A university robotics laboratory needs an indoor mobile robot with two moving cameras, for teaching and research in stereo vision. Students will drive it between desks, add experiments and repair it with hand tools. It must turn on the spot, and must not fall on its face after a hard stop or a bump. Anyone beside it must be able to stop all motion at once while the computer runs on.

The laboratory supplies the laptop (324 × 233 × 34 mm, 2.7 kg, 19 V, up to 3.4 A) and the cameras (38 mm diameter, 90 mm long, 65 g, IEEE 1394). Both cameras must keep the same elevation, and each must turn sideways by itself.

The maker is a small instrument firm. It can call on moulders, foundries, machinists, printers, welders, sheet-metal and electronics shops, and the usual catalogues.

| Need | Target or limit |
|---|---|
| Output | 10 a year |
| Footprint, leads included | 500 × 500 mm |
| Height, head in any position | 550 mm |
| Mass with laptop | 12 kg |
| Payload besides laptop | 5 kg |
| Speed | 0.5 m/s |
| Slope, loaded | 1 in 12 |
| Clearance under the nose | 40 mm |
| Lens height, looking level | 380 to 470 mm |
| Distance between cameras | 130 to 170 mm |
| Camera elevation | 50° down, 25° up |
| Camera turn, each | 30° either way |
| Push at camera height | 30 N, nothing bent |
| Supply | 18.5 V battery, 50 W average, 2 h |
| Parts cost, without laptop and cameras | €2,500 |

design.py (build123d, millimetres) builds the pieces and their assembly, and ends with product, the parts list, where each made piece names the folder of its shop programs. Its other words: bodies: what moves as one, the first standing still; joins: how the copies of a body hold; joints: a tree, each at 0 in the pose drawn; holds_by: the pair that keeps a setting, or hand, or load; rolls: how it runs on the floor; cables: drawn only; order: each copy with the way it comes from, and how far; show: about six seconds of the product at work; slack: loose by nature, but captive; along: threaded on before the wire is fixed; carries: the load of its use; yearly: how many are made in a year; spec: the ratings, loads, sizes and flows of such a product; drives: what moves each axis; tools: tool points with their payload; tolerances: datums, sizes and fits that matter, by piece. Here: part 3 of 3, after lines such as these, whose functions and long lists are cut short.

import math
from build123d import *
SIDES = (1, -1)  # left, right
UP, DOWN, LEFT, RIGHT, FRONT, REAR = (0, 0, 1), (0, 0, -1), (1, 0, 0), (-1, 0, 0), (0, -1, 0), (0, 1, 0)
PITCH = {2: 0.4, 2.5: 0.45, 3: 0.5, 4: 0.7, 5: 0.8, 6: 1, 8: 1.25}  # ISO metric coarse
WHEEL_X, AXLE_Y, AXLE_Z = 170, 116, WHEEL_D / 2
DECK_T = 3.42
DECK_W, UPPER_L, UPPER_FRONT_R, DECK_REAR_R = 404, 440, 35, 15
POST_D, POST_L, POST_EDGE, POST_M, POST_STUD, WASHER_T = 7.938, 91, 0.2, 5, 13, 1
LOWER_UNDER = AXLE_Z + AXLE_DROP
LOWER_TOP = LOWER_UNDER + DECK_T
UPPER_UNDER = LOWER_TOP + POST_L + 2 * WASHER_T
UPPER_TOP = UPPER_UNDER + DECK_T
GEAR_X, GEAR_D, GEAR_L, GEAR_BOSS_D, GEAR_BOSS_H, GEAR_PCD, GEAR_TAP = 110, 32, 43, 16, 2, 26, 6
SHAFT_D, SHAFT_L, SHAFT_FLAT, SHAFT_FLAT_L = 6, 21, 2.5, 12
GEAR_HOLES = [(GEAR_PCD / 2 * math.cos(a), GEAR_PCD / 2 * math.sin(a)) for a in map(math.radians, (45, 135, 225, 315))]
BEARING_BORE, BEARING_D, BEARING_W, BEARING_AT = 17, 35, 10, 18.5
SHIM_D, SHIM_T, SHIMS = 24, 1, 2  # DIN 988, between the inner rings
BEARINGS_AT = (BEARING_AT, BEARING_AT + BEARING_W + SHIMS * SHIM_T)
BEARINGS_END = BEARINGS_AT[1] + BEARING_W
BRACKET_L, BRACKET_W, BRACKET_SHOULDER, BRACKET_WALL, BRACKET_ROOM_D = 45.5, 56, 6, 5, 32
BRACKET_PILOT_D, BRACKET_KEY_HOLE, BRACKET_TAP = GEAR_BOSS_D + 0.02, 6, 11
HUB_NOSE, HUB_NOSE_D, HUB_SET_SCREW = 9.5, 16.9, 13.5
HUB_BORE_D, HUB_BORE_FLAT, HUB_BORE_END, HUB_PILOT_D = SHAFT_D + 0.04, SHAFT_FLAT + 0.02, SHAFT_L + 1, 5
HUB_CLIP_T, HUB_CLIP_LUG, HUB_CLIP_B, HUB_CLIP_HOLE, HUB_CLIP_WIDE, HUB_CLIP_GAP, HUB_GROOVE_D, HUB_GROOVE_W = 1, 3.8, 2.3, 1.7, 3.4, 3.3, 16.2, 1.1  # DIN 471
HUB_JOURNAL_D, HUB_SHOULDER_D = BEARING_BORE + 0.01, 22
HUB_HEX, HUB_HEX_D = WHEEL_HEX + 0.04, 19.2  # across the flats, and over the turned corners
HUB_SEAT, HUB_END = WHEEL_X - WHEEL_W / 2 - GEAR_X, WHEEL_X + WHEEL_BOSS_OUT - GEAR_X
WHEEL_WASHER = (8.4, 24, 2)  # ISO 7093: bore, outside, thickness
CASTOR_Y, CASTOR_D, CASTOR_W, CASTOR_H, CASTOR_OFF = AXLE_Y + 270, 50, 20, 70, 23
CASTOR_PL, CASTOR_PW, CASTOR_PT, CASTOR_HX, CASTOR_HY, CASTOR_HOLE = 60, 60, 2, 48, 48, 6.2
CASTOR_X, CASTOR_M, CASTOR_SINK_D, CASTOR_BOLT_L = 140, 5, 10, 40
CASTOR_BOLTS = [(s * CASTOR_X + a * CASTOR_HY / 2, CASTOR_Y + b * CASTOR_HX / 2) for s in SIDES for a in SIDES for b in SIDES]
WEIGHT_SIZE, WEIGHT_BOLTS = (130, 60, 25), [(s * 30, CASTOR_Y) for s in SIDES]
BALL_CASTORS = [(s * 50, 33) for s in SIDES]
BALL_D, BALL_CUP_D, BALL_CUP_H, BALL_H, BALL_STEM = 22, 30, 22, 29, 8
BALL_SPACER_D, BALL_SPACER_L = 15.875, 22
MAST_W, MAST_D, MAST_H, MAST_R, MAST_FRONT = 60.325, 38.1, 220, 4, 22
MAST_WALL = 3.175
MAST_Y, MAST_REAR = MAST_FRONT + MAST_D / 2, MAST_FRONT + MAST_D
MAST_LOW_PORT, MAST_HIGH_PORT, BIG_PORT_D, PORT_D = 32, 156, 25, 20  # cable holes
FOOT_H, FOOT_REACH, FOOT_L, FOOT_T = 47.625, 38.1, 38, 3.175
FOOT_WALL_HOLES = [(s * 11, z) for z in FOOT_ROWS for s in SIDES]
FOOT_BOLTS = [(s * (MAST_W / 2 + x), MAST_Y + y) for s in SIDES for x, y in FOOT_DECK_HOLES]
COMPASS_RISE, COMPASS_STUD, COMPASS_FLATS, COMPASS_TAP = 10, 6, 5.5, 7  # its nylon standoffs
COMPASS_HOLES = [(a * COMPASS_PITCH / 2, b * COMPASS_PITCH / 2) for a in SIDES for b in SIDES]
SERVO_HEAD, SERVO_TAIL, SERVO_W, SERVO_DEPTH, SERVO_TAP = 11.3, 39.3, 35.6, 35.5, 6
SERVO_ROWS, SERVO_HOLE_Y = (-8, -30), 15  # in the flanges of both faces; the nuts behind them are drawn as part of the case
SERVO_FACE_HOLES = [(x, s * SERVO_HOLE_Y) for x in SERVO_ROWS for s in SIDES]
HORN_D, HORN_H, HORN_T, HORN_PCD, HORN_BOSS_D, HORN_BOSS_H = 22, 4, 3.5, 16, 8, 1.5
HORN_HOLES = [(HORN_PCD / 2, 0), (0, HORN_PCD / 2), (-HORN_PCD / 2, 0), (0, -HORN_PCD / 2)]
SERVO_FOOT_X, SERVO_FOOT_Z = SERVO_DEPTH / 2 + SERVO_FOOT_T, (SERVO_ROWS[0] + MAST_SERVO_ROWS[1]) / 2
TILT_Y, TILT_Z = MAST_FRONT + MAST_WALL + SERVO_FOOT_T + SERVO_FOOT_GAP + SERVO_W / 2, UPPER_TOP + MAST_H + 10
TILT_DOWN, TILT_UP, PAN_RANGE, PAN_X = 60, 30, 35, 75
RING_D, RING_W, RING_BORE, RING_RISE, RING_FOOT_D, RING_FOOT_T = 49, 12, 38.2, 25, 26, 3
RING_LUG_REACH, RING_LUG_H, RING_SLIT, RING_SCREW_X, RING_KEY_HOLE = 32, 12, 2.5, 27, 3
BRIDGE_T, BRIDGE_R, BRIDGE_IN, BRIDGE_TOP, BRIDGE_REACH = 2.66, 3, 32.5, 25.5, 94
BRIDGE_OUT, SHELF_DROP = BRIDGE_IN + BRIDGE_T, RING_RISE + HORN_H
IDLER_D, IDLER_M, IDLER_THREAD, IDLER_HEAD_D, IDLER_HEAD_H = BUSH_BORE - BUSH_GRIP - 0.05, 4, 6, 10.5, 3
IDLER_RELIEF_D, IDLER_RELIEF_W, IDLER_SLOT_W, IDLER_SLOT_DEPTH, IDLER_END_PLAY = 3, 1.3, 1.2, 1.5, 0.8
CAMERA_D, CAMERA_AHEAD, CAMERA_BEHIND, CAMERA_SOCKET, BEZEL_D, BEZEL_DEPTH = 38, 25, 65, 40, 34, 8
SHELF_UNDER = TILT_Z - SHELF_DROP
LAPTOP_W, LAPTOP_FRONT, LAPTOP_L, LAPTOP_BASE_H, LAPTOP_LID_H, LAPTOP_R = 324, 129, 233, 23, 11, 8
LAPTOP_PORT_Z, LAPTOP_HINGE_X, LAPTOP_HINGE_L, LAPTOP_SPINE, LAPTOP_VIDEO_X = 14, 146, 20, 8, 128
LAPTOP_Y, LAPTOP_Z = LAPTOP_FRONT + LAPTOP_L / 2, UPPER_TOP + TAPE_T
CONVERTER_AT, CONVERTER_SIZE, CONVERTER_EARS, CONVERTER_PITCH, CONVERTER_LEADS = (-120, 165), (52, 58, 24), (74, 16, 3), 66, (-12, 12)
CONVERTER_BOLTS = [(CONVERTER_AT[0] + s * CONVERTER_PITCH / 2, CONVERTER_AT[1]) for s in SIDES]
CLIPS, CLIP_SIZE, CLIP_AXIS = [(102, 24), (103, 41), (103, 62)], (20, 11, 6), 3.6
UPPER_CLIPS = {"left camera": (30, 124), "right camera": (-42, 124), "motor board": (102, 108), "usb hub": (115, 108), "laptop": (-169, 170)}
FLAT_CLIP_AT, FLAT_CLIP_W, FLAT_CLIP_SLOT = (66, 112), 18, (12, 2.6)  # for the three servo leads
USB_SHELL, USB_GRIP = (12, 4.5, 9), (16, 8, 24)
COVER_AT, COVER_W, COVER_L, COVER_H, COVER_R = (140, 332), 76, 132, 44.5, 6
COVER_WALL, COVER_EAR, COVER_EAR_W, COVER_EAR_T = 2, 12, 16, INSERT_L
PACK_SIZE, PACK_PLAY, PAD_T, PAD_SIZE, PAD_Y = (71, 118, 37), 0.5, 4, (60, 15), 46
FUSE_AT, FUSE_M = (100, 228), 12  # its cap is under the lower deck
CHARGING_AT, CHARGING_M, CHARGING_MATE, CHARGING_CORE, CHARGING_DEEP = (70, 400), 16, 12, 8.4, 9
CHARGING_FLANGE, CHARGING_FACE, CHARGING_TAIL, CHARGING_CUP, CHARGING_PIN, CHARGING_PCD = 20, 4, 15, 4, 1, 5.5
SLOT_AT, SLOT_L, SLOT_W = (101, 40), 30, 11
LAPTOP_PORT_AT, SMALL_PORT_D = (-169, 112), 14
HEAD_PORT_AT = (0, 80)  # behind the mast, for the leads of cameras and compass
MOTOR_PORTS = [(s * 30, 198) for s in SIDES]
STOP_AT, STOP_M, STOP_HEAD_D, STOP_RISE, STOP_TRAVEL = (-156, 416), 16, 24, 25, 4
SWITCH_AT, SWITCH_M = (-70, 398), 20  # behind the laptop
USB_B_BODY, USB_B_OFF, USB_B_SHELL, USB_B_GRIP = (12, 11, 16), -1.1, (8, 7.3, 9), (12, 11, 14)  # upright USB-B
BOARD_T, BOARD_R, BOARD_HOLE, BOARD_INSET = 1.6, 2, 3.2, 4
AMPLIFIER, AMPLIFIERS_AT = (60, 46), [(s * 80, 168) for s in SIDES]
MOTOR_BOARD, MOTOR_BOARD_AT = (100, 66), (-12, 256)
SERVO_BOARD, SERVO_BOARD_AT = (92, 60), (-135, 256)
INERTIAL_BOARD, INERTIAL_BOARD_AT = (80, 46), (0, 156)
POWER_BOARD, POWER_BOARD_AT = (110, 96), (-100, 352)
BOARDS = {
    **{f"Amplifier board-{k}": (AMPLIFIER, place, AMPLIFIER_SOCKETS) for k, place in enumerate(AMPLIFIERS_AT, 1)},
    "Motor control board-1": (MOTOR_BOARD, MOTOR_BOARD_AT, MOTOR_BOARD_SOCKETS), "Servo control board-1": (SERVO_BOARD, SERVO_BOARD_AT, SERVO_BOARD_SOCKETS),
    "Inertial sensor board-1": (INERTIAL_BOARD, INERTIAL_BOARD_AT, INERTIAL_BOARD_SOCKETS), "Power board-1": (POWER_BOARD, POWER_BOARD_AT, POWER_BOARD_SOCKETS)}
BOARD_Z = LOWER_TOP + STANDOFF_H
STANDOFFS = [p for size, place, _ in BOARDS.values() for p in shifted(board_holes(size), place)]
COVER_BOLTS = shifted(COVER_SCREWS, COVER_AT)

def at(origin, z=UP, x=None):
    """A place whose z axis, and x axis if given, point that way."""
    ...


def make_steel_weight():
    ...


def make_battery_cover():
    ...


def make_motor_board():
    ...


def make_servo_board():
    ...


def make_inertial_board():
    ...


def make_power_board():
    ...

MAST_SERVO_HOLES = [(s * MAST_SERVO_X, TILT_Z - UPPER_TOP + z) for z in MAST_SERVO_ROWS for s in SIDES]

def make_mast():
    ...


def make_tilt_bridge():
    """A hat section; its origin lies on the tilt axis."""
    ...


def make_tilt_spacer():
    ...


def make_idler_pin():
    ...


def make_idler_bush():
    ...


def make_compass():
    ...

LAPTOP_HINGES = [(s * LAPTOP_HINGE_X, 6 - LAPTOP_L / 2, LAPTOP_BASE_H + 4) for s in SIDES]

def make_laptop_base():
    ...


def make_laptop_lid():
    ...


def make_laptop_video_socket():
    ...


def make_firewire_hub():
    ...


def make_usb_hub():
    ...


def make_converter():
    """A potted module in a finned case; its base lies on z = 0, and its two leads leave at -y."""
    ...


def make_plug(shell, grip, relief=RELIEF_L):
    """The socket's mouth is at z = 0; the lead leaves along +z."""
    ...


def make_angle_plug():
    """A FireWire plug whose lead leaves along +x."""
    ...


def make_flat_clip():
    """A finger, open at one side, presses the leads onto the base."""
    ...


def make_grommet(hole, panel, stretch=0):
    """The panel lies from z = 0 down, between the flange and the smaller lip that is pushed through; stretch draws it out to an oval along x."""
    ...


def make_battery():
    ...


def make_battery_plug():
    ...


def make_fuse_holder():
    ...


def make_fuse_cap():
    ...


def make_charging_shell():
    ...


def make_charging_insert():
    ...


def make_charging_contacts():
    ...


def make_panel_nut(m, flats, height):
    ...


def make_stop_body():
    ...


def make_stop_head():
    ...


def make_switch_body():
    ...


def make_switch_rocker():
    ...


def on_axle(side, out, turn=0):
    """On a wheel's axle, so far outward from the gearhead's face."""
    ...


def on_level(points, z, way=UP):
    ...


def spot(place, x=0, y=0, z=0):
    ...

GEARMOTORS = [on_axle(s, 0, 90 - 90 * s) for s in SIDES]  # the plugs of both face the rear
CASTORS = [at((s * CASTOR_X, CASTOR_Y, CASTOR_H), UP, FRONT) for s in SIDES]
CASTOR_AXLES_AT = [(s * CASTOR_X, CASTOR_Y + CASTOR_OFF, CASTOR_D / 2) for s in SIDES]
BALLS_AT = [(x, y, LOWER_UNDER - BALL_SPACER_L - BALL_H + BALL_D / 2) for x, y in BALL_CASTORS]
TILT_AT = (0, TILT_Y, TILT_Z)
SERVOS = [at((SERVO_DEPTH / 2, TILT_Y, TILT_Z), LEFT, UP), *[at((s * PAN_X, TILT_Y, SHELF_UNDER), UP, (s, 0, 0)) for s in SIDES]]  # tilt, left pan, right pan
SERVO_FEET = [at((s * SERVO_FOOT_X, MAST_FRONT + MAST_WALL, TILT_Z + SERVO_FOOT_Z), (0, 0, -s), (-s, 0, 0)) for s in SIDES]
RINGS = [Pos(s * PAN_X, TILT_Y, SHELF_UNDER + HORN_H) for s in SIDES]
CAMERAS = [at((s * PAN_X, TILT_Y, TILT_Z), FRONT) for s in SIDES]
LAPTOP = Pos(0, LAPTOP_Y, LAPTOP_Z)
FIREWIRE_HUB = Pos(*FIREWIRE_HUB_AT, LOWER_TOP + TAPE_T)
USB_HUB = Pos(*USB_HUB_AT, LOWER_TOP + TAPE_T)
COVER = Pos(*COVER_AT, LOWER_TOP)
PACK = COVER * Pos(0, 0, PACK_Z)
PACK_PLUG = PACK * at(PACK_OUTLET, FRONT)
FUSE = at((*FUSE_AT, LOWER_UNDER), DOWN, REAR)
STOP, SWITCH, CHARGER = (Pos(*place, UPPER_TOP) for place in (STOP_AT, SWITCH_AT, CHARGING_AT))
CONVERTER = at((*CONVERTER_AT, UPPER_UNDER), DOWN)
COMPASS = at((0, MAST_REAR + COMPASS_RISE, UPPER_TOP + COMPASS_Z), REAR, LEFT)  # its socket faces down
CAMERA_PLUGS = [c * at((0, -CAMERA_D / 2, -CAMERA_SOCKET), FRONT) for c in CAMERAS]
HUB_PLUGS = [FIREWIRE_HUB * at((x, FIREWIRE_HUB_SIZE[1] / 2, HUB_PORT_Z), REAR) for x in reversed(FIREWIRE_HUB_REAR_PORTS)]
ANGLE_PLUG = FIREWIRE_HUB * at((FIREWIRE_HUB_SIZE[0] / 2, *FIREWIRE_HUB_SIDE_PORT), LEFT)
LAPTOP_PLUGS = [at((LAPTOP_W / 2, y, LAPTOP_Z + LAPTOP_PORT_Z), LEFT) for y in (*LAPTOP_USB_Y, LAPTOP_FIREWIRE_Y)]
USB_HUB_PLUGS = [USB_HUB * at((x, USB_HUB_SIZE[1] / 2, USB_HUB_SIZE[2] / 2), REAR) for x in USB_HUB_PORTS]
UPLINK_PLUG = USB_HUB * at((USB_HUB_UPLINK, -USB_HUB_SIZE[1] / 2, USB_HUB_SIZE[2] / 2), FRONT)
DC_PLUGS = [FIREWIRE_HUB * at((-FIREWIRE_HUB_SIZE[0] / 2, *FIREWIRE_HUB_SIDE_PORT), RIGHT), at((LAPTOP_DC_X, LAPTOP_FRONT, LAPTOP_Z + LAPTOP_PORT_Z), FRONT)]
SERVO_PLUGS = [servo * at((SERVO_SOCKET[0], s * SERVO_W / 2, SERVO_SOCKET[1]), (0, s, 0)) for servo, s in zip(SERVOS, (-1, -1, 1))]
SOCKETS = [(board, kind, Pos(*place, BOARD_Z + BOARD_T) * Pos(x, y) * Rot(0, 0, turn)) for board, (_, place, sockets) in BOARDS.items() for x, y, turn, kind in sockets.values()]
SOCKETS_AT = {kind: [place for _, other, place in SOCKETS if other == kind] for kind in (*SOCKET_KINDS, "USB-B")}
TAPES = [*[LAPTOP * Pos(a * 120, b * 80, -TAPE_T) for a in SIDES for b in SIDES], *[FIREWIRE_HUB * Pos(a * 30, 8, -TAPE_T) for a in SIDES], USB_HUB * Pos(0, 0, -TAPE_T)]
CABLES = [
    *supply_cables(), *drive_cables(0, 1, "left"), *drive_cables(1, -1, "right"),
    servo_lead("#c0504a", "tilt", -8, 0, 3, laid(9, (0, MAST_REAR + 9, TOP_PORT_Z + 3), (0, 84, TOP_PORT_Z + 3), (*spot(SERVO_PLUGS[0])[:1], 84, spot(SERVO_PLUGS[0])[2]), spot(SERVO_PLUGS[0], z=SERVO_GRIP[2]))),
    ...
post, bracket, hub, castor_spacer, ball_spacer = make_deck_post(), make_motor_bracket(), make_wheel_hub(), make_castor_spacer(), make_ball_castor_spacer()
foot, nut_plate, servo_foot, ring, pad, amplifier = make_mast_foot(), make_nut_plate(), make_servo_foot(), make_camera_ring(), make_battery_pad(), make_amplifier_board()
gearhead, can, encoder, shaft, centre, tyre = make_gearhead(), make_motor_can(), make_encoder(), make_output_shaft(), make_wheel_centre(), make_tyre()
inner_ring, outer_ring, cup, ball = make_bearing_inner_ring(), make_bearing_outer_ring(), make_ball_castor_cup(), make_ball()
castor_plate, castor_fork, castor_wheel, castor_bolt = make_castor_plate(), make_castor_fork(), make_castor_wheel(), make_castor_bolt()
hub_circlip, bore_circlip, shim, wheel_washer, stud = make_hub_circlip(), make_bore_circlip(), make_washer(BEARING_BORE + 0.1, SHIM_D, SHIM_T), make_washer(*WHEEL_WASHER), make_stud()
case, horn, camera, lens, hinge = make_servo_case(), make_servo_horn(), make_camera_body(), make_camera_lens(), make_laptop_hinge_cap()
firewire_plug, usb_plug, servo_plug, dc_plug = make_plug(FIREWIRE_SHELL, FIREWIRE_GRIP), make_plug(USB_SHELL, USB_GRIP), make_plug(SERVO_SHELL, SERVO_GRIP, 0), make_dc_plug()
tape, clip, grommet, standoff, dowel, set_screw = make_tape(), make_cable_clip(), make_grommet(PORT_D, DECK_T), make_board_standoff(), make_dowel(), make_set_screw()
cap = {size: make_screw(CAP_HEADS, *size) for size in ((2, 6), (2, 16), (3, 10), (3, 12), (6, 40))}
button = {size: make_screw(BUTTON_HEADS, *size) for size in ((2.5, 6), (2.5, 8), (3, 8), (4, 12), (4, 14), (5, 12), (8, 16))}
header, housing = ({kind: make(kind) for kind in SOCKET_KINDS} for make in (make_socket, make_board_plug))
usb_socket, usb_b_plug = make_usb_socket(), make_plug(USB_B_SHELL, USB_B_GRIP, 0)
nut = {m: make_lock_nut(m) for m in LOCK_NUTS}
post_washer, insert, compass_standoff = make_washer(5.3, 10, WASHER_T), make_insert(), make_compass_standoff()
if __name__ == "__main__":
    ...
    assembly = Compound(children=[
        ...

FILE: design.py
        *[p * can for p in GEARMOTORS],  # Drive motor
        *[p * encoder for p in GEARMOTORS],  # Motor encoder
        *[on_axle(s, 0) * shaft for s in SIDES],  # Gearhead shaft
        *[on_axle(s, BRACKET_WALL) * Pos(x, y) * cap[3, 10] for s in SIDES for x, y in GEAR_HOLES],  # Gearhead screw, thread lock
        *[on_axle(s, z) * outer_ring for s in SIDES for z in BEARINGS_AT],  # Wheel bearing outer ring
        *[on_axle(s, z) * inner_ring for s in SIDES for z in BEARINGS_AT],  # Wheel bearing inner ring
        *[on_axle(s, BEARING_AT + BEARING_W + k * SHIM_T) * shim for s in SIDES for k in range(SHIMS)],  # Bearing shim
        *[on_axle(s, BEARING_AT - HUB_CLIP_T, 180) * hub_circlip for s in SIDES],  # Hub circlip
        *[on_axle(s, BEARINGS_END) * bore_circlip for s in SIDES],  # Bearing circlip
        *[on_axle(s, 0) * hub for s in SIDES],  # Wheel hub
        *[on_axle(s, HUB_SET_SCREW) * at((0, -SHAFT_FLAT - 5, 0), FRONT) * set_screw for s in SIDES],  # Hub set screw, thread lock
        *[on_axle(s, WHEEL_X - GEAR_X) * centre for s in SIDES],  # Wheel centre
        *[on_axle(s, WHEEL_X - GEAR_X) * tyre for s in SIDES],  # Tyre
        *[on_axle(s, HUB_END) * wheel_washer for s in SIDES],  # Wheel washer
        *[on_axle(s, HUB_END + WHEEL_WASHER[2]) * button[8, 16] for s in SIDES],  # Wheel screw, thread lock
        *[p * castor_spacer for p in on_level(CASTOR_BOLTS, CASTOR_H)],  # Castor spacer
        *[p * castor_plate for p in CASTORS],  # Castor plate
        *[p * castor_fork for p in CASTORS],  # Castor fork
        *[p * castor_wheel for p in CASTORS],  # Castor wheel
        *[p * castor_bolt for p in on_level(CASTOR_BOLTS, LOWER_TOP)],  # Castor bolt
        *[p * post_washer for p in on_level(CASTOR_BOLTS, CASTOR_H - CASTOR_PT, DOWN)],  # Castor washer
        *[p * nut[5] for p in on_level(CASTOR_BOLTS, CASTOR_H - CASTOR_PT - WASHER_T, DOWN)],  # Castor nut
        Pos(0, CASTOR_Y, LOWER_UNDER) * make_steel_weight(),  # Steel weight-1
        *[p * cap[6, 40] for p in on_level(WEIGHT_BOLTS, LOWER_TOP)],  # Weight bolt
        *[p * nut[6] for p in on_level(WEIGHT_BOLTS, LOWER_UNDER - WEIGHT_SIZE[2], DOWN)],  # Weight nut
        *[p * ball_spacer for p in on_level(BALL_CASTORS, LOWER_UNDER - BALL_SPACER_L)],  # Ball castor spacer
        *[p * cup for p in on_level(BALL_CASTORS, LOWER_UNDER - BALL_SPACER_L)],  # Ball castor cup
        *[Pos(p) * ball for p in BALLS_AT],  # Ball castor ball
        *[p * button[5, 12] for p in on_level(BALL_CASTORS, LOWER_TOP)],  # Ball castor screw, thread lock
        *[p * standoff for p in on_level(STANDOFFS, LOWER_UNDER)],  # Board standoff
        *[p * amplifier for p in on_level(AMPLIFIERS_AT, BOARD_Z)],  # Amplifier board
        Pos(*MOTOR_BOARD_AT, BOARD_Z) * make_motor_board(),  # Motor control board-1
        Pos(*SERVO_BOARD_AT, BOARD_Z) * make_servo_board(),  # Servo control board-1
        Pos(*INERTIAL_BOARD_AT, BOARD_Z) * make_inertial_board(),  # Inertial sensor board-1
        Pos(*POWER_BOARD_AT, BOARD_Z) * make_power_board(),  # Power board-1
        *[p * button[3, 8] for p in on_level(STANDOFFS, BOARD_Z + BOARD_T)],  # Board screw, thread lock
        *[p * header["XH2"] for p in SOCKETS_AT["XH2"]],  # XH2 socket
        *[p * housing["XH2"] for p in SOCKETS_AT["XH2"]],  # XH2 plug
        *[p * header["XH3"] for p in SOCKETS_AT["XH3"]],  # XH3 socket
        *[p * housing["XH3"] for p in SOCKETS_AT["XH3"]],  # XH3 plug
        *[p * header["XH4"] for p in SOCKETS_AT["XH4"]],  # XH4 socket
        *[p * housing["XH4"] for p in SOCKETS_AT["XH4"]],  # XH4 plug
        *[p * header["XH5"] for p in SOCKETS_AT["XH5"]],  # XH5 socket
        *[p * housing["XH5"] for p in SOCKETS_AT["XH5"]],  # XH5 plug
        *[p * header["XH6"] for p in SOCKETS_AT["XH6"]],  # XH6 socket
        *[p * housing["XH6"] for p in SOCKETS_AT["XH6"]],  # XH6 plug
        *[p * header["XH7"] for p in SOCKETS_AT["XH7"]],  # XH7 socket
        *[p * housing["XH7"] for p in SOCKETS_AT["XH7"]],  # XH7 plug
        *[p * header["EH3"] for p in SOCKETS_AT["EH3"]],  # EH3 socket
        *[p * housing["EH3"] for p in SOCKETS_AT["EH3"]],  # EH3 plug
        *[p * header["EH4"] for p in SOCKETS_AT["EH4"]],  # EH4 socket
        *[p * housing["EH4"] for p in SOCKETS_AT["EH4"]],  # EH4 plug
        *[p * header["VH2"] for p in SOCKETS_AT["VH2"]],  # VH2 socket
        *[p * housing["VH2"] for p in SOCKETS_AT["VH2"]],  # VH2 plug
        *[p * header["VH3"] for p in SOCKETS_AT["VH3"]],  # VH3 socket
        *[p * housing["VH3"] for p in SOCKETS_AT["VH3"]],  # VH3 plug
        *[p * header["VH4"] for p in SOCKETS_AT["VH4"]],  # VH4 socket
        *[p * housing["VH4"] for p in SOCKETS_AT["VH4"]],  # VH4 plug
        *[p * header["Micro-Fit"] for p in SOCKETS_AT["Micro-Fit"]],  # Micro-Fit socket
        *[p * housing["Micro-Fit"] for p in SOCKETS_AT["Micro-Fit"]],  # Micro-Fit plug
        *[p * header["XT30"] for p in SOCKETS_AT["XT30"]],  # XT30 socket
        *[p * housing["XT30"] for p in SOCKETS_AT["XT30"]],  # XT30 plug
        *[p * usb_socket for p in SOCKETS_AT["USB-B"]],  # USB-B socket
        *[p * usb_b_plug for p in (*[p * Pos(0, USB_B_OFF, USB_B_BODY[2]) for p in SOCKETS_AT["USB-B"]], UPLINK_PLUG)],  # USB-B plug
        *[COVER * Pos(0, s * PAD_Y, z) * pad for z in (0, COVER_H - COVER_WALL - PAD_T) for s in SIDES],  # Battery pad
        PACK * make_battery(),  # Battery-1
        PACK_PLUG * make_battery_plug(),  # Battery plug-1
        COVER * make_battery_cover(),  # Battery cover-1
        *[p * insert for p in on_level(COVER_BOLTS, LOWER_TOP + COVER_EAR_T)],  # Cover insert
        *[p * button[3, 8] for p in on_level(COVER_BOLTS, LOWER_UNDER, DOWN)],  # Cover screw
        FUSE * make_fuse_holder(),  # Fuse holder-1
        FUSE * make_fuse_cap(),  # Fuse and cap-1
        FUSE * Pos(0, 0, -DECK_T - 3) * make_panel_nut(FUSE_M, 14, 3),  # Fuse holder nut-1
        CHARGER * make_charging_shell(),  # Charging socket-1

        CHARGER * make_charging_insert(),  # Charging socket insert-1
        CHARGER * make_charging_contacts(),  # Charging socket contacts-1
        CHARGER * Pos(0, 0, -DECK_T - 3) * make_panel_nut(CHARGING_M, 19, 3),  # Charging socket nut-1
        CONVERTER * make_converter(),  # Laptop converter-1
        *[p * button[4, 14] for p in on_level(CONVERTER_BOLTS, UPPER_TOP)],  # Converter bolt
        *[p * nut[4] for p in on_level(CONVERTER_BOLTS, UPPER_UNDER - CONVERTER_EARS[2], DOWN)],  # Converter nut
        STOP * make_stop_body(),  # Emergency stop body-1
        STOP * make_stop_head(),  # Emergency stop button-1
        STOP * Pos(0, 0, -DECK_T - 3) * make_panel_nut(STOP_M, 19, 3),  # Emergency stop nut-1
        SWITCH * make_switch_body(),  # Main switch body-1
        SWITCH * make_switch_rocker(),  # Main switch rocker-1
        SWITCH * Pos(0, 0, -DECK_T - 3) * make_panel_nut(SWITCH_M, 24, 3),  # Main switch nut-1
        *[p * tape for p in TAPES],  # Hook-and-loop pad
        FIREWIRE_HUB * make_firewire_hub(),  # FireWire hub-1
        USB_HUB * make_usb_hub(),  # USB hub-1
        *[p * clip for p in on_level(CLIPS, LOWER_TOP) + [at((*place, UPPER_UNDER), DOWN, REAR) for place in UPPER_CLIPS.values()]],  # Cable clip
        at((*FLAT_CLIP_AT, UPPER_UNDER), DOWN, REAR) * make_flat_clip(),  # Flat cable clip-1
        *[p * grommet for p in on_level(MOTOR_PORTS, LOWER_TOP)],  # Deck grommet
        Pos(*HEAD_PORT_AT, UPPER_TOP) * make_grommet(BIG_PORT_D, DECK_T),  # Large grommet-1
        Pos(*SLOT_AT, UPPER_TOP) * make_grommet(SLOT_W, DECK_T, SLOT_L - SLOT_W),  # Oval grommet-1
        Pos(*LAPTOP_PORT_AT, UPPER_TOP) * make_grommet(SMALL_PORT_D, DECK_T),  # Small grommet-1
        at((0, MAST_REAR, UPPER_TOP + MAST_LOW_PORT), REAR) * make_grommet(BIG_PORT_D, MAST_WALL),  # Mast foot grommet-1
        at((0, MAST_REAR, UPPER_TOP + MAST_HIGH_PORT), REAR) * make_grommet(PORT_D, MAST_WALL),  # Mast top grommet-1
        Pos(0, MAST_Y, UPPER_TOP) * make_mast(),  # Mast-1
        *[at((s * MAST_W / 2, MAST_Y, UPPER_TOP), UP, (s, 0, 0)) * foot for s in SIDES],  # Mast foot
        *[at((s * (MAST_W / 2 - MAST_WALL), MAST_Y, UPPER_TOP), UP, (s, 0, 0)) * nut_plate for s in SIDES],  # Nut plate
        *[at((s * (MAST_W / 2 + FOOT_T), MAST_Y + y, UPPER_TOP + z), (s, 0, 0)) * button[4, 12] for s in SIDES for y, z in FOOT_WALL_HOLES],  # Mast screw, thread lock
        *[p * button[4, 14] for p in on_level(FOOT_BOLTS, UPPER_TOP + FOOT_T)],  # Foot bolt
        *[p * nut[4] for p in on_level(FOOT_BOLTS, UPPER_UNDER, DOWN)],  # Foot nut
        *[COMPASS * Pos(x, y, -COMPASS_RISE) * compass_standoff for x, y in COMPASS_HOLES],  # Compass standoff
        COMPASS * make_compass(),  # Compass-1
        *[COMPASS * Pos(x, y, BOARD_T) * button[3, 8] for x, y in COMPASS_HOLES],  # Compass screw
        *[p * case for p in SERVOS],  # Servo case
        *[p * horn for p in SERVOS],  # Servo horn
        *[p * servo_foot for p in SERVO_FEET],  # Servo foot
        *[at((s * SERVO_FOOT_X, TILT_Y - SERVO_HOLE_Y, TILT_Z + z), (s, 0, 0)) * button[2.5, 8] for s in SIDES for z in SERVO_ROWS],  # Tilt servo screw, thread lock
        *[at((x, MAST_FRONT, UPPER_TOP + z), FRONT) * button[2.5, 6] for x, z in MAST_SERVO_HOLES],  # Servo foot screw, thread lock
        SERVOS[0] * Pos(0, 0, HORN_H) * make_tilt_spacer(),  # Tilt spacer-1
        Pos(TILT_AT) * make_tilt_bridge(),  # Tilt bridge-1
        *[at((BRIDGE_OUT, TILT_Y + y, TILT_Z + z), LEFT) * cap[2, 16] for y, z in HORN_HOLES],  # Tilt horn screw, thread lock
        at((-BRIDGE_OUT, TILT_Y, TILT_Z), RIGHT) * make_idler_bush(),  # Idler bush-1
        at((-SERVO_DEPTH / 2, TILT_Y, TILT_Z), RIGHT) * make_idler_pin(),  # Idler pin-1
        *[p * Pos(x, y, BRIDGE_T) * button[2.5, 8] for p in SERVOS[1:] for x, y in SERVO_FACE_HOLES],  # Pan servo screw, thread lock
        *[p * ring for p in RINGS],  # Camera ring
        *[p * Pos(x, y, RING_FOOT_T) * cap[2, 6] for p in RINGS for x, y in HORN_HOLES],  # Pan horn screw, thread lock
        *[p * at((-RING_SCREW_X, 0, RING_RISE - RING_LUG_H / 2), DOWN) * insert for p in RINGS],  # Ring insert
        *[p * Pos(-RING_SCREW_X, 0, RING_RISE + RING_LUG_H / 2) * cap[3, 12] for p in RINGS],  # Pinch screw, thread lock
        *[p * camera for p in CAMERAS],  # Camera body
        *[p * lens for p in CAMERAS],  # Camera lens
        LAPTOP * make_laptop_base(),  # Laptop base-1
        LAPTOP * make_laptop_lid(),  # Laptop lid-1
        *[LAPTOP * Pos(p) * hinge for p in LAPTOP_HINGES],  # Laptop hinge cap
        LAPTOP * at((LAPTOP_VIDEO_X, 5 - LAPTOP_L / 2, LAPTOP_PORT_Z - 2), FRONT) * make_laptop_video_socket(),  # Laptop video socket-1
        *[p * firewire_plug for p in (*CAMERA_PLUGS, *HUB_PLUGS, LAPTOP_PLUGS[3])],  # FireWire plug
        ANGLE_PLUG * make_angle_plug(),  # FireWire angle plug-1
        *[p * usb_plug for p in (*LAPTOP_PLUGS[:2], *USB_HUB_PLUGS)],  # USB plug
        LAPTOP_PLUGS[2] * make_plug(USB_SHELL, (17, 8, 20), 0),  # Wireless stick-1
        *[p * servo_plug for p in SERVO_PLUGS],  # Servo plug
        *[p * dc_plug for p in DC_PLUGS],  # DC plug
    ])


def copies(name, *numbers):
    """Copies by number; one number alone means all up to it."""
    return [f"{name}-{k}" for k in (range(1, numbers[0] + 1) if len(numbers) == 1 else range(numbers[0], numbers[1] + 1))]


def thread(d, start, end, male=False, pitch=None):
    return {"male": male, "d": d, "pitch": pitch or PITCH[d], "from": list(start), "to": list(end)}


def made(folder, material, finish, threads=None):
    return {"folder": folder, "material": material, "finish": finish, **({"threads": threads} if threads else {})}


def bought(name, material, finish, grams, threads=None, **more):
    return {"bought": name, "material": material, "finish": finish, "grams": grams, **({"threads": threads} if threads else {}), **more}


def put(names, way=None, travel=30, **more):
    return {"put": [names] if isinstance(names, str) else names, **({"from": way, "travel": travel} if way else {}), **more}


GEARMOTOR = "planetary gear motor 32 mm, 12 V 15 W, 66:1, 65 rpm, 0.8 N m, 2 N m peak, optical encoder 500 lines"
SERVO = "bus servo actuator, RX-10 size, 12 V 0.8 A, 1.1 N m stall, 193:1 metal gears, potentiometer, RS-485"
WHEEL = "solid drive wheel 150 x 30, hexagon bore 17, grey rubber tread on polypropylene, 60 kg"
SWIVEL_CASTOR = "swivel castor, top plate 60 x 60, 50 x 20 rubber, 40 kg"
BALL_CASTOR = "ball castor with stem 22, M5 x 8, steel ball, 20 kg"
CAMERA = "autofocus colour camera, IEEE 1394, 640 x 480, 12 V 1.5 W"
COMPUTER = "laptop computer, 14 inch, 19 V, 25 W at work and 3.4 A at most, with USB and IEEE 1394"
FUSE_HOLDER = "panel fuse holder 5 x 20, M12, with a 10 A fuse"
CHARGING_SOCKET = "circular connector M12 A, 4 pins, panel, front mount, 250 V, 4 A"
STOP_BUTTON = "emergency stop button 16 mm, 24 mm head, twist release, 1 NC"
MAIN_SWITCH = "round rocker switch, M20 neck and nut, on-off, 16 A 24 V DC"
ALUMINIUM = "aluminium"
CONNECTORS = {  # name, colour, grams
    **{f"XH{n}": (f"JST XH, {n} ways, 3 A", "white", 0.12 * n) for n in range(2, 8)}, **{f"EH{n}": (f"JST EH, {n} ways, 3 A", "white", 0.075 * n) for n in (3, 4)},
    **{f"VH{n}": (f"JST VH, {n} ways, 10 A", "white", 0.35 * n) for n in (2, 3, 4)},
    "Micro-Fit": ("Molex Micro-Fit 3.0, 2 ways, 5 A", "black", 0.5), "XT30": ("XT30, 2 ways, 15 A", "yellow", 0.8), "USB-B": ("USB-B, upright", "black", 3.5)}
MATED = [(board, *[f"{kind} {half}-{SOCKETS_AT[kind].index(place) + 1}" for half in ("socket", "plug")]) for board, kind, place in SOCKETS]
FROM_ABOVE = [f"{kind} plug-{k}" for kind, count in (("EH4", 3), ("EH3", 1), ("XH4", 1), ("XH3", 1), ("VH3", 1), ("VH4", 1), ("USB-B", 1)) for k in range(1, count + 1)]  # their leads come down from the upper storey


def bearing(k):
    return [f"Wheel bearing outer ring-{k}", f"Wheel bearing inner ring-{k}"]


def drive_steps(k, s):
    out, inward = (s, 0, 0), (-s, 0, 0)
    return [
        {"group": f"drive {k}", "steps": [
            put(f"Motor bracket-{k}"),
            put(copies("Bracket dowel", 2 * k - 1, 2 * k), UP),
            put([f"{n}-{k}" for n in ("Planetary gearhead", "Drive motor", "Motor encoder", "Gearhead shaft")], inward),
            put(copies("Gearhead screw, thread lock", 4 * k - 3, 4 * k), out, 50)]},
        put(f"@drive {k}", DOWN),
        put(copies("Bracket screw, thread lock", 4 * k - 3, 4 * k), UP),
        {"group": f"hub {k}", "steps": [
            put(f"Wheel hub-{k}"),
            put(bearing(2 * k), inward, 35), put(f"Bearing shim-{2 * k}", inward), put(f"Bearing shim-{2 * k - 1}", inward), put(bearing(2 * k - 1), inward),
            put(f"Hub circlip-{k}", inward, 12)]},
        put(f"@hub {k}", out, 40),
        put(f"Bearing circlip-{k}", out, 40),
        put(f"Hub set screw, thread lock-{k}", DOWN),
        put([f"Wheel centre-{k}", f"Tyre-{k}"], out, 40),
        put(f"Wheel washer-{k}", out), put(f"Wheel screw, thread lock-{k}", out)]


def board_steps(k, board):
    return [{"group": f"board {k}", "steps": [put(board), put([header for on, header, _ in MATED if on == board], UP)]}, put(f"@board {k}", UP)]


def post_steps(k):
    studs = [put(f"Post stud 8.8, thread lock-{n}", way) for n, way in ((k, DOWN), (k + 4, UP))]
    return [{"group": f"post {k}", "steps": [put(f"Deck post-{k}"), *studs]}, put(f"@post {k}", UP)]


def eye_steps(k):
    inner = [f"Pan horn screw, thread lock-{4 * k - n}" for n in (3, 1)]
    outer = [f"Pan horn screw, thread lock-{4 * k - n}" for n in (2, 0)]
    return [
        {"group": f"ring {k}", "steps": [put(f"Camera ring-{k}"), put(f"Ring insert-{k}", DOWN)]},
        put(f"@ring {k}", UP),
        put(inner, path=[[0, 0, 16], [0, -30, 0]]),
        put(outer, UP, 60),
        put([f"Camera body-{k}", f"Camera lens-{k}"], REAR, 40),
        put(f"Pinch screw, thread lock-{k}", UP)]


product = {
    "name": "Research mobile robot with a stereo camera head",
    "yearly": 10,
    "pieces": {
        "Lower deck": made("lower_deck", "aluminium 5052-H32", ALUMINIUM),
        "Upper deck": made("upper_deck", "aluminium 5052-H32", ALUMINIUM),
        "Deck post": made("deck_post", "stainless steel 303", "stainless steel"),
        "Motor bracket": made("motor_bracket", "aluminium 6061-T6", ALUMINIUM),
        "Wheel hub": made("wheel_hub", "brass C360", "brass"),
        "Castor spacer": made("castor_spacer", "aluminium 6061-T6", ALUMINIUM),
        "Steel weight": made("steel_weight", "steel C45", "zinc steel"),
        "Ball castor spacer": made("ball_castor_spacer", "aluminium 6061-T6", ALUMINIUM),
        "Mast": made("mast", "aluminium 6063-T6", ALUMINIUM),
        "Mast foot": made("mast_foot", "aluminium 6063-T6", ALUMINIUM),
        "Nut plate": made("nut_plate", "aluminium 6061-T6", ALUMINIUM),
        "Servo foot": made("servo_foot", "aluminium 6063-T6", ALUMINIUM),
        "Tilt bridge": made("tilt_bridge", "aluminium 5052-H32", ALUMINIUM),
        "Tilt spacer": made("tilt_spacer", "aluminium 6061-T6", ALUMINIUM),
        "Idler pin": made("idler_pin", "stainless steel 303", "stainless steel", [thread(IDLER_M, (0, 0, -IDLER_RELIEF_W), (0, 0, -IDLER_THREAD), True)]),  # fitted with thread lock
        "Idler bush": made("idler_bush", "acetal (POM)", "white plastic"),
        "Camera ring": made("camera_ring", "PA12", "#4a5262 plastic"),
        "Battery cover": made("battery_cover", "PA12", "#1e6ef5 plastic"),
        "Battery pad": made("battery_pad", "foam", "black foam"),
        "Amplifier board": made("amplifier_board", "FR4", "green"),
        "Motor control board": made("motor_board", "FR4", "green"),
        "Servo control board": made("servo_board", "FR4", "green"),
        "Inertial sensor board": made("inertial_board", "FR4", "green"),
        "Power board": made("power_board", "FR4", "green"),
        "Planetary gearhead": bought(GEARMOTOR, "steel", "steel", 180, [thread(3, (x, y, 0), (x, y, -GEAR_TAP)) for x, y in GEAR_HOLES]),
        "Drive motor": bought(GEARMOTOR, "steel", "#4f6b3a paint", 150),
        "Motor encoder": bought(GEARMOTOR, "PBT-GF30", "black plastic", 20),
        "Gearhead shaft": bought(GEARMOTOR, "steel C45", "steel", 8),
        "Wheel bearing outer ring": {"bought": "BEARING 6003"},
        "Wheel bearing inner ring": {"bought": "BEARING 6003"},
        "Bearing shim": bought("shim ring 17 x 24 x 1, steel, DIN 988", "steel", "steel", 1.75),
        "Hub circlip": bought("shaft circlip DIN 471 17 x 1, groove 16.2 x 1.1", "spring steel", "blackened spring steel", 0.833),
        "Bearing circlip": bought("bore circlip DIN 472 35 x 1.5, groove 37 x 1.6", "spring steel", "blackened spring steel", 3.282),
        "Wheel washer": bought("large washer ISO7093 M8, 24 x 2, brass", "brass", "brass", 6.7),
        "Wheel screw, thread lock": {"bought": "ISO7380 M8x16", "finish": "brass"},
        "Wheel centre": bought(WHEEL, "PP", "#c3cde6 plastic", 115),
        "Tyre": bought(WHEEL, "rubber", "#737d90 rubber", 95),
        "Castor plate": bought(SWIVEL_CASTOR, "zinc steel", "zinc steel", 86),
        "Castor fork": bought(SWIVEL_CASTOR, "zinc steel", "zinc steel", 93),
        "Castor wheel": bought(SWIVEL_CASTOR, "rubber", "grey", 33),
        "Castor bolt": bought("countersunk socket screw ISO 10642, M5 x 40", "zinc steel", "zinc steel", 6, [thread(CASTOR_M, (0, 0, -18), (0, 0, -CASTOR_BOLT_L), True)]),
        "Ball castor cup": bought(BALL_CASTOR, "zinc steel", "zinc steel", 50, [thread(5, (0, 0, 0), (0, 0, BALL_STEM), True)]),  # fitted with thread lock
        "Ball castor ball": bought(BALL_CASTOR, "bearing steel 100Cr6", "steel", 44),
        "Servo case": bought(SERVO, "PA6-GF30", "black plastic", 62, [
            *[thread(2.5, (x, y, 0), (x, y, -SERVO_TAP)) for x, y in SERVO_FACE_HOLES],
            *[thread(2.5, (x, y, -SERVO_DEPTH), (x, y, SERVO_TAP - SERVO_DEPTH)) for x, y in SERVO_FACE_HOLES],
            thread(IDLER_M, (0, 0, -SERVO_DEPTH), (0, 0, IDLER_THREAD + 1 - SERVO_DEPTH))]),
        "Servo horn": bought(SERVO, "aluminium 6061-T6", "dark grey", 5, [thread(2, (x, y, HORN_H), (x, y, HORN_H - HORN_T)) for x, y in HORN_HOLES]),
        "Camera body": bought(CAMERA, "aluminium", "#c4c9d2 paint", 58),
        "Camera lens": bought(CAMERA, "glass", "#14161e plastic", 7),
        "Compass": bought("three-axis compass sensor module, raw field over I2C, 5 V 25 mA", "FR4", "green", 6),
        "Laptop base": bought(COMPUTER, "PC-ABS", "#2c2f38 plastic", 2050),
        "Laptop lid": bought(COMPUTER, "PC-ABS", "#9aa7ad plastic", 635),  # it stays shut while the robot runs, so its hinge is no joint
        "Laptop hinge cap": bought(COMPUTER, "zinc", "chrome", 6),
        "Laptop video socket": bought(COMPUTER, "PBT-GF30", "#4a64c8 plastic", 3),
        "Wireless stick": bought("USB wireless network adapter, 5 V", "ABS", "black plastic", 5),
        "FireWire hub": bought("IEEE 1394 hub, three ports, 12 V 1 A", "ABS", "#9ba6b8 plastic", 150),
        "USB hub": bought("USB 2.0 hub, two ports, bus powered", "ABS", "black plastic", 30),
        "Laptop converter": bought("potted buck-boost DC-DC converter, 9 to 36 V in, 19 V 4 A out, with leads", "aluminium", ALUMINIUM, 130),
        "Battery": bought("lithium-ion battery pack 5S2P, 18.5 V 6.8 Ah, with protection board, thermistor and XT30 outlet", "lithium-ion cells", "#1e6ef5 plastic", 560),
        "Battery plug": bought("keyed plug moulded on its lead, XT30, 2 ways, 15 A", "PVC", "black plastic", 4),
        "Fuse holder": bought(FUSE_HOLDER, "PBT-GF30 V0", "black plastic", 6, [thread(FUSE_M, (0, 0, 0), (0, 0, -10), True, 1), thread(8, (0, 0, 4), (0, 0, -2), pitch=0.75)]),
        "Fuse and cap": bought(FUSE_HOLDER, "PBT-GF30 V0", "black plastic", 2, [thread(8, (0, 0, 4), (0, 0, -1), True, 0.75)]),
        "Fuse holder nut": bought("panel nut M12 x 1", "brass", "nickel", 1.5, [thread(FUSE_M, (0, 0, 0), (0, 0, 3), pitch=1)]),
        "Charging socket": bought(CHARGING_SOCKET, "brass", "nickel", 18, [thread(CHARGING_M, (0, 0, 0), (0, 0, -CHARGING_TAIL), True, 1.5)]),
        "Charging socket insert": bought(CHARGING_SOCKET, "PA6", "black plastic", 2),
        "Charging socket contacts": bought(CHARGING_SOCKET, "brass", "brass", 0.77),
        "Charging socket nut": bought("panel nut M16 x 1.5", "brass", "nickel", 2.8, [thread(CHARGING_M, (0, 0, 0), (0, 0, 3), pitch=1.5)]),
        "Emergency stop body": bought(STOP_BUTTON, "PA6", "black plastic", 10, [thread(STOP_M, (0, 0, 0), (0, 0, -12), True, 1)]),
        "Emergency stop button": bought(STOP_BUTTON, "PA6", "red plastic", 5),
        "Emergency stop nut": bought("panel nut M16 x 1", "brass", "nickel", 3, [thread(STOP_M, (0, 0, 0), (0, 0, 3), pitch=1)]),
        "Main switch body": bought(MAIN_SWITCH, "PA6", "black plastic", 6, [thread(SWITCH_M, (0, 0, 0), (0, 0, -12), True, 1)]),
        "Main switch rocker": bought(MAIN_SWITCH, "PC", "black plastic", 2),
        "Main switch nut": bought("panel nut M20 x 1", "brass", "nickel", 4, [thread(SWITCH_M, (0, 0, 0), (0, 0, 3), pitch=1)]),
        "FireWire plug": bought("IEEE 1394 six-pin plug, moulded on its cable", "PVC", "white plastic", 6),
        "FireWire angle plug": bought("IEEE 1394 six-pin angle plug, moulded on its cable", "PVC", "white plastic", 8),
        "USB plug": bought("USB-A plug with a short grip, moulded on its lead", "PVC", "black plastic", 7),
        **{f"{kind} socket": bought(f"board socket {name}", "PA6", f"{colour} plastic", round(grams, 2)) for kind, (name, colour, grams) in CONNECTORS.items()},
        **{f"{kind} plug": bought(f"keyed plug on its lead, {name}", "PA6", f"{colour} plastic", round(grams, 2)) for kind, (name, colour, grams) in CONNECTORS.items()},
        "Servo plug": bought("four-way keyed plug, 2.5 pitch, 3 A", "PA6", "white plastic", 1),
        "DC plug": bought("DC barrel plug 5.5 x 2.5, moulded on its cable, 5 A", "PVC", "black plastic", 5),
        "Hook-and-loop pad": bought("self-adhesive hook-and-loop pad 50 x 25, both halves", "PA6", "black fabric", 1.5),
        "Cable clip": bought("self-adhesive spring clip for a 3.5 to 4 mm cable", "PA6", "white plastic", 1),
        "Flat cable clip": bought("self-adhesive spring clip for flat cable, 12 wide", "PA6", "white plastic", 1.5),
        "Deck grommet": bought("cable grommet, hole 20, bore 15, groove 3.5", "rubber", "black rubber", 1.5),
        "Large grommet": bought("cable grommet, hole 25, bore 19, groove 3.5", "rubber", "black rubber", 2),
        "Oval grommet": bought("oval cable grommet, slot 30 x 11, groove 3.5", "rubber", "black rubber", 1.5),
        "Small grommet": bought("cable grommet, hole 14, bore 10, groove 3.5", "rubber", "black rubber", 1),
        "Mast foot grommet": bought("cable grommet, hole 25, bore 19, groove 3.2", "rubber", "black rubber", 2),
        "Mast top grommet": bought("cable grommet, hole 20, bore 15, groove 3.2", "rubber", "black rubber", 1.5),
        "Board standoff": {"bought": "STANDOFF M3x12", "finish": "zinc steel"},
        "Compass standoff": bought("male-female hexagon standoff M3 x 10 + 6, 5.5 across flats, nylon", "PA6", "white plastic", 0.3, [
            thread(3, (0, 0, 0), (0, 0, -COMPASS_STUD), True), thread(3, (0, 0, COMPASS_RISE), (0, 0, COMPASS_RISE - COMPASS_TAP))]),
        "Compass screw": bought("nylon button head screw M3 x 8", "PA6", "white plastic", 0.1, [thread(3, (0, 0, 0), (0, 0, -8), True)]),
        "Ring insert": {"bought": "INSERT M3x4"},
        "Cover insert": {"bought": "INSERT M3x4"},
        **{name: {"bought": size, "finish": "zinc steel"} for name, size in {
            "Post stud 8.8, thread lock": "ROD M5x25", "Post washer": "ISO7089 M5", "Post nut": "ISO7040 M5", "Bracket dowel": "ISO2338 4x10", "Bracket screw, thread lock": "ISO7380 M4x12",
            "Gearhead screw, thread lock": "ISO4762 M3x10", "Hub set screw, thread lock": "ISO4026 M4x5", "Castor washer": "ISO7089 M5", "Castor nut": "ISO7040 M5", "Weight bolt": "ISO4762 M6x40", "Weight nut": "ISO7040 M6",
            "Ball castor screw, thread lock": "ISO7380 M5x12", "Board screw, thread lock": "ISO7380 M3x8", "Converter bolt": "ISO7380 M4x14", "Converter nut": "ISO10511 M4",
            "Cover screw": "ISO7380 M3x8", "Servo foot screw, thread lock": "ISO7380 M2.5x6", "Mast screw, thread lock": "ISO7380 M4x12", "Foot bolt": "ISO7380 M4x14", "Foot nut": "ISO10511 M4",
            "Tilt servo screw, thread lock": "ISO7380 M2.5x8", "Tilt horn screw, thread lock": "ISO4762 M2x16", "Pan servo screw, thread lock": "ISO7380 M2.5x8",
            "Pan horn screw, thread lock": "ISO4762 M2x6", "Pinch screw, thread lock": "ISO4762 M3x12"}.items()},
    },
    "bodies": {
        "base": ["Lower deck-1"],
        **{f"{side} wheel": [*[f"{n}-{k}" for n in ("Wheel hub", "Wheel centre", "Tyre", "Gearhead shaft", "Hub circlip", "Hub set screw, thread lock", "Wheel washer", "Wheel screw, thread lock")],
                             *copies("Wheel bearing inner ring", 2 * k - 1, 2 * k), *copies("Bearing shim", 2 * k - 1, 2 * k)] for k, side in ((1, "left"), (2, "right"))},
        "left castor fork": ["Castor fork-1"], "right castor fork": ["Castor fork-2"], "left castor wheel": ["Castor wheel-1"], "right castor wheel": ["Castor wheel-2"], "left ball": ["Ball castor ball-1"], "right ball": ["Ball castor ball-2"],
        "head": ["Tilt bridge-1", "Tilt spacer-1", "Servo horn-1", "Idler bush-1", *copies("Servo case", 2, 3), *copies("Servo plug", 2, 3), *copies("Tilt horn screw, thread lock", 4), *copies("Pan servo screw, thread lock", 8)],
        **{f"{side} camera": [f"Servo horn-{k + 1}", *[f"{n}-{k}" for n in ("Camera ring", "Ring insert", "Pinch screw, thread lock", "Camera body", "Camera lens", "FireWire plug")], *copies("Pan horn screw, thread lock", 4 * k - 3, 4 * k)] for k, side in ((1, "left"), (2, "right"))},
        "stop button": ["Emergency stop button-1"], "rocker": ["Main switch rocker-1"],
    },
    "joins": [
        *[[f"Bracket dowel-{k}", f"Motor bracket-{(k + 1) // 2}", "press"] for k in range(1, 5)],
        *[[f"{a}-{k}", f"{b}-{k}", how] for k in (1, 2) for a, b, how in (
            ("Wheel hub", "Wheel centre", "press"), ("Hub circlip", "Wheel hub", "snap"), ("Bearing circlip", "Motor bracket", "snap"), ("Camera ring", "Camera body", "clamp"))],
        *[[f"Wheel hub-{(k + 1) // 2}", f"Wheel bearing inner ring-{k}", "press"] for k in range(1, 5)],
        *[[f"Ring insert-{k}", f"Camera ring-{k}", "press"] for k in (1, 2)],  # its knurl is melted in
        *[[insert, "Battery cover-1", "press"] for insert in copies("Cover insert", 4)],  # likewise
        *[[standoff, "Lower deck-1", "press"] for standoff in copies("Board standoff", len(STANDOFFS))],  # clinched: the sheet flows into a groove behind its hexagon head
        *[[header, board, "solder"] for board, header, _ in MATED],
        ["Idler bush-1", "Tilt bridge-1", "press"],
        ["Charging socket insert-1", "Charging socket-1", "press"],
        *[[grommet, "Lower deck-1", "snap"] for grommet in copies("Deck grommet", 2)],
        *[[grommet, "Upper deck-1", "snap"] for grommet in ("Large grommet-1", "Oval grommet-1", "Small grommet-1")],
        *[[grommet, "Mast-1", "snap"] for grommet in ("Mast foot grommet-1", "Mast top grommet-1")],
        *[[pad, "Lower deck-1", "glue"] for pad in copies("Battery pad", 2)],
        *[[pad, "Battery cover-1", "glue"] for pad in copies("Battery pad", 3, 4)],
        # Each hook-and-loop pad is two halves, glued to one piece each, which pull apart by hand
        *[[pad, other, "glue"] for pad in copies("Hook-and-loop pad", 4) for other in ("Upper deck-1", "Laptop base-1")],
        *[[pad, other, "glue"] for pad in copies("Hook-and-loop pad", 5, 6) for other in ("Lower deck-1", "FireWire hub-1")],
        *[["Hook-and-loop pad-7", other, "glue"] for other in ("Lower deck-1", "USB hub-1")],
        *[[clip, "Lower deck-1", "glue"] for clip in copies("Cable clip", 3)],
        *[[clip, "Upper deck-1", "glue"] for clip in (*copies("Cable clip", 4, 8), "Flat cable clip-1")],
        # Plugs are held by their contact springs or a latch, and come out by hand
        *[[plug, header, "press"] for _, header, plug in MATED],
        ["Battery plug-1", "Battery-1", "press"],
        *[[f"FireWire plug-{k}", f"Camera body-{k}", "press"] for k in (1, 2)],
        *[[plug, "FireWire hub-1", "press"] for plug in (*copies("FireWire plug", 3, 4), "FireWire angle plug-1", "DC plug-1")],
        *[[plug, "Laptop base-1", "press"] for plug in ("FireWire plug-5", *copies("USB plug", 2), "Wireless stick-1", "DC plug-2")],
        *[[plug, "USB hub-1", "press"] for plug in (*copies("USB plug", 3, 4), "USB-B plug-4")],
        *[[f"Servo plug-{k}", f"Servo case-{k}", "press"] for k in (1, 2, 3)],
    ],
    "joints": [
        *[{"name": f"{side} wheel", "type": "hinge", "on": "base", "moves": f"{side} wheel", "at": [s * WHEEL_X, AXLE_Y, AXLE_Z], "axis": LEFT} for s, side in zip(SIDES, ("left", "right"))],
        *[{"name": f"{side} castor swivel", "type": "hinge", "on": "base", "moves": f"{side} castor fork", "at": [s * CASTOR_X, CASTOR_Y, CASTOR_H], "axis": UP} for s, side in zip(SIDES, ("left", "right"))],
        *[{"name": f"{side} castor wheel", "type": "hinge", "on": f"{side} castor fork", "moves": f"{side} castor wheel", "at": p, "axis": LEFT} for p, side in zip(CASTOR_AXLES_AT, ("left", "right"))],
        *[{"name": f"{side} ball", "type": "ball", "on": "base", "moves": f"{side} ball", "at": p, "axis": UP, "slack": True} for p, side in zip(BALLS_AT, ("left", "right"))],
        {"name": "head tilt", "type": "hinge", "on": "base", "moves": "head", "at": TILT_AT, "axis": LEFT, "range": [-TILT_UP, TILT_DOWN]},
        *[{"name": f"{side} pan", "type": "hinge", "on": "head", "moves": f"{side} camera", "at": [s * PAN_X, TILT_Y, SHELF_UNDER], "axis": UP, "range": [-PAN_RANGE, PAN_RANGE]} for s, side in zip(SIDES, ("left", "right"))],
        {"name": "stop button", "type": "slide", "on": "base", "moves": "stop button", "at": [*STOP_AT, UPPER_TOP], "axis": DOWN, "range": [0, STOP_TRAVEL], "holds_by": ["Emergency stop button-1", "Emergency stop body-1"]},
        {"name": "main switch", "type": "hinge", "on": "base", "moves": "rocker", "at": [*SWITCH_AT, UPPER_TOP], "axis": RIGHT, "range": [0, 20], "holds_by": ["Main switch rocker-1", "Main switch body-1"]},
    ],
    "drives": [
        *[{"joint": f"{side} wheel", "by": [f"Planetary gearhead-{k}", f"Gearhead shaft-{k}"], "rated": 0.8, "peak": 2, "speed": 390} for k, side in ((1, "left"), (2, "right"))],
        *[{"joint": joint, "by": [f"Servo case-{k}", f"Servo horn-{k}"], "rated": 0.35, "peak": 1.1, "speed": 300} for k, joint in enumerate(("head tilt", "left pan", "right pan"), 1)],
    ],
    "tools": [
        {"on": "Upper deck-1", "at": [0, LAPTOP_Y, UPPER_TOP], "payload_kg": 5},
        *[{"on": f"Camera lens-{k}", "at": spot(c, z=CAMERA_AHEAD - 3), "payload_kg": 0} for k, c in enumerate(CAMERAS, 1)],
    ],
    "carries": [{"on": ["Upper deck-1"], "newtons": 50}],
    "rolls": {"along": FRONT, "wheels": [["left wheel", "Tyre-1"], ["right wheel", "Tyre-2"], ["left castor wheel", "Castor wheel-1"], ["right castor wheel", "Castor wheel-2"]]},
    "tolerances": {
        "Motor bracket": {"general": "ISO 2768-mK", "features": [{"at": [BEARING_D / 2, 0, BEARING_AT + BEARING_W / 2], "size": "H7", "ra": 1.6}, {"at": [BRACKET_PILOT_D / 2, 0, BRACKET_WALL / 2], "size": "H7"}]},
        "Wheel hub": {"general": "ISO 2768-mK", "features": [
            {"at": [HUB_JOURNAL_D / 2, 0, BEARING_AT + BEARING_W / 2], "size": [-0.008, 0.004], "ra": 0.8},  # 17.002 to 17.014, between k6 and m5
            {"at": [HUB_BORE_D / 2, 0, HUB_NOSE + 3], "size": [-0.02, 0.02]},
            {"at": [0, HUB_HEX / 2, HUB_SEAT + 10], "place": 0.02}]},
    },
    "cables": CABLES,
    "order": [
        put("Lower deck-1"),
        put(copies("Board standoff", len(STANDOFFS)), DOWN, 15),
        *[step for k, s in enumerate(SIDES, 1) for step in drive_steps(k, s)],
        put(copies("Castor bolt", 8), UP, 50),
        put(copies("Castor spacer", 8), DOWN, 45),
        *[put([f"Castor plate-{k}", f"Castor fork-{k}", f"Castor wheel-{k}"], DOWN) for k in (1, 2)],
        put(copies("Castor washer", 8), DOWN, 15), put(copies("Castor nut", 8), DOWN, 15),
        put("Steel weight-1", DOWN), put(copies("Weight bolt", 2), UP, 50), put(copies("Weight nut", 2), DOWN, 15),
        put(copies("Ball castor spacer", 2), DOWN),
        put(copies("Ball castor screw, thread lock", 2), UP),
        *[put([f"Ball castor cup-{k}", f"Ball castor ball-{k}"], DOWN) for k in (1, 2)],
        put(copies("Deck grommet", 2), UP),
        *[step for k, board in enumerate(BOARDS, 1) for step in board_steps(k, board)],
        put(copies("Board screw, thread lock", len(STANDOFFS)), UP),
        put([*copies("Battery pad", 2), *copies("Hook-and-loop pad", 5, 7), *copies("Cable clip", 3)], UP),
        put(["FireWire hub-1", "USB hub-1"], UP),
        put(["Fuse holder-1", "Fuse and cap-1"], DOWN, 40), put("Fuse holder nut-1", UP, 32),
        put(copies("USB plug", 3, 4), REAR, 10), put("DC plug-1", RIGHT, 12),
        put([plug for *_, plug in MATED if plug not in FROM_ABOVE], UP, 15),
        put(copies("Post washer", 5, 8), UP),
        *[step for k in range(1, 5) for step in post_steps(k)],
        put(copies("Post washer", 4), DOWN), put(copies("Post nut", 4), DOWN),
        put(copies("Post washer", 9, 12), UP),

        {"group": "upper storey", "steps": [
            put("Upper deck-1"),
            put(["Large grommet-1", "Oval grommet-1", "Small grommet-1"], UP),
            put([*copies("Cable clip", 4, 8), "Flat cable clip-1"], DOWN),
            put(["Emergency stop body-1", "Emergency stop button-1"], UP, 40), put("Emergency stop nut-1", DOWN, 40),
            put(["Main switch body-1", "Main switch rocker-1"], UP, 40), put("Main switch nut-1", DOWN, 40),
            put(["Charging socket-1", "Charging socket insert-1", "Charging socket contacts-1"], UP), put("Charging socket nut-1", DOWN),
            put("Laptop converter-1", DOWN), put(copies("Converter bolt", 2), UP), put(copies("Converter nut", 2), DOWN),
            {"group": "mast", "steps": [
                put("Mast-1"),
                put("Nut plate-1", DOWN, 50), put("Mast foot-1", LEFT), put(copies("Mast screw, thread lock", 4), LEFT),
                put("Nut plate-2", DOWN, 50), put("Mast foot-2", RIGHT), put(copies("Mast screw, thread lock", 5, 8), RIGHT),
                put(["Mast foot grommet-1", "Mast top grommet-1", *copies("Compass standoff", 4)], REAR),
                put("Compass-1", REAR), put(copies("Compass screw", 4), REAR),
                {"group": "tilt servo", "steps": [
                    put(["Servo case-1", "Servo horn-1"]),
                    put("Servo foot-1", LEFT), put(copies("Tilt servo screw, thread lock", 2), LEFT),
                    put("Servo foot-2", RIGHT), put(copies("Tilt servo screw, thread lock", 3, 4), RIGHT)]},
                put("@tilt servo", UP, 40), put(copies("Servo foot screw, thread lock", 4), FRONT)]},
            put("@mast", UP),
            put(copies("Foot bolt", 8), UP, 50), put(copies("Foot nut", 8), DOWN),
            put("Tilt spacer-1", LEFT),
            {"group": "bridge", "steps": [
                put("Tilt bridge-1"),
                *[put([f"Servo case-{k}", f"Servo horn-{k}"], DOWN) for k in (2, 3)],
                put(copies("Pan servo screw, thread lock", 8), UP, 60)]},
            put("@bridge", path=[[1.8, 0, 0], [0, 0, 100]]),
            put(copies("Tilt horn screw, thread lock", 4), LEFT),
            put("Idler bush-1", RIGHT), put("Idler pin-1", RIGHT, 35),
            *eye_steps(1), *eye_steps(2),
            put(copies("FireWire plug", 2), DOWN, 12), put("Servo plug-1", REAR, 10), put(copies("Servo plug", 2, 3), FRONT, 10)]},
        put("@upper storey", UP, 50),
        put(copies("Post washer", 13, 16), UP), put(copies("Post nut", 5, 8), UP),
        put(FROM_ABOVE, UP, 15), put(copies("FireWire plug", 3, 4), path=[[0, 10, 0], [0, 0, 40], [0, -150, 0]]), put("FireWire angle plug-1", LEFT, 12), put("USB-B plug-4", FRONT, 12),
        put("Battery-1", path=[[0, 0, 3], [110, 0, 0]]),
        {"group": "cover", "steps": [put("Battery cover-1"), put(copies("Cover insert", 4), UP, 50), put(copies("Battery pad", 3, 4), DOWN, 50)]},
        put("@cover", path=[[0, 0, 43], [120, 0, 0]]),
        put(copies("Cover screw", 4), DOWN), put("Battery plug-1", FRONT, 15),
        put(copies("Hook-and-loop pad", 4), UP),
        put(["Laptop base-1", "Laptop lid-1", *copies("Laptop hinge cap", 2), "Laptop video socket-1"], UP, 40),
        put(["FireWire plug-5", *copies("USB plug", 2), "Wireless stick-1"], LEFT, 12), put("DC plug-2", FRONT, 12),
    ],
    "show": [
        {"move": {"left pan": PAN_RANGE, "right pan": PAN_RANGE, "head tilt": -15}, "seconds": 0.8},
        {"move": {"left pan": -PAN_RANGE, "right pan": -PAN_RANGE, "head tilt": 0}, "seconds": 1},
        {"move": {"left pan": -5, "right pan": 5, "head tilt": 20}, "seconds": 0.6},
        {"move": {"roll": 450, "left pan": -18, "right pan": 18, "head tilt": TILT_DOWN}, "seconds": 2},
        {"move": {"roll": 0, "left pan": 0, "right pan": 0, "head tilt": 0}, "seconds": 2},
    ],
    "spec": {"size": [DECK_W, UPPER_L, 452], "grams": 12200, "volts": 18.5, "watts": 50, "run_hours": 2},
}
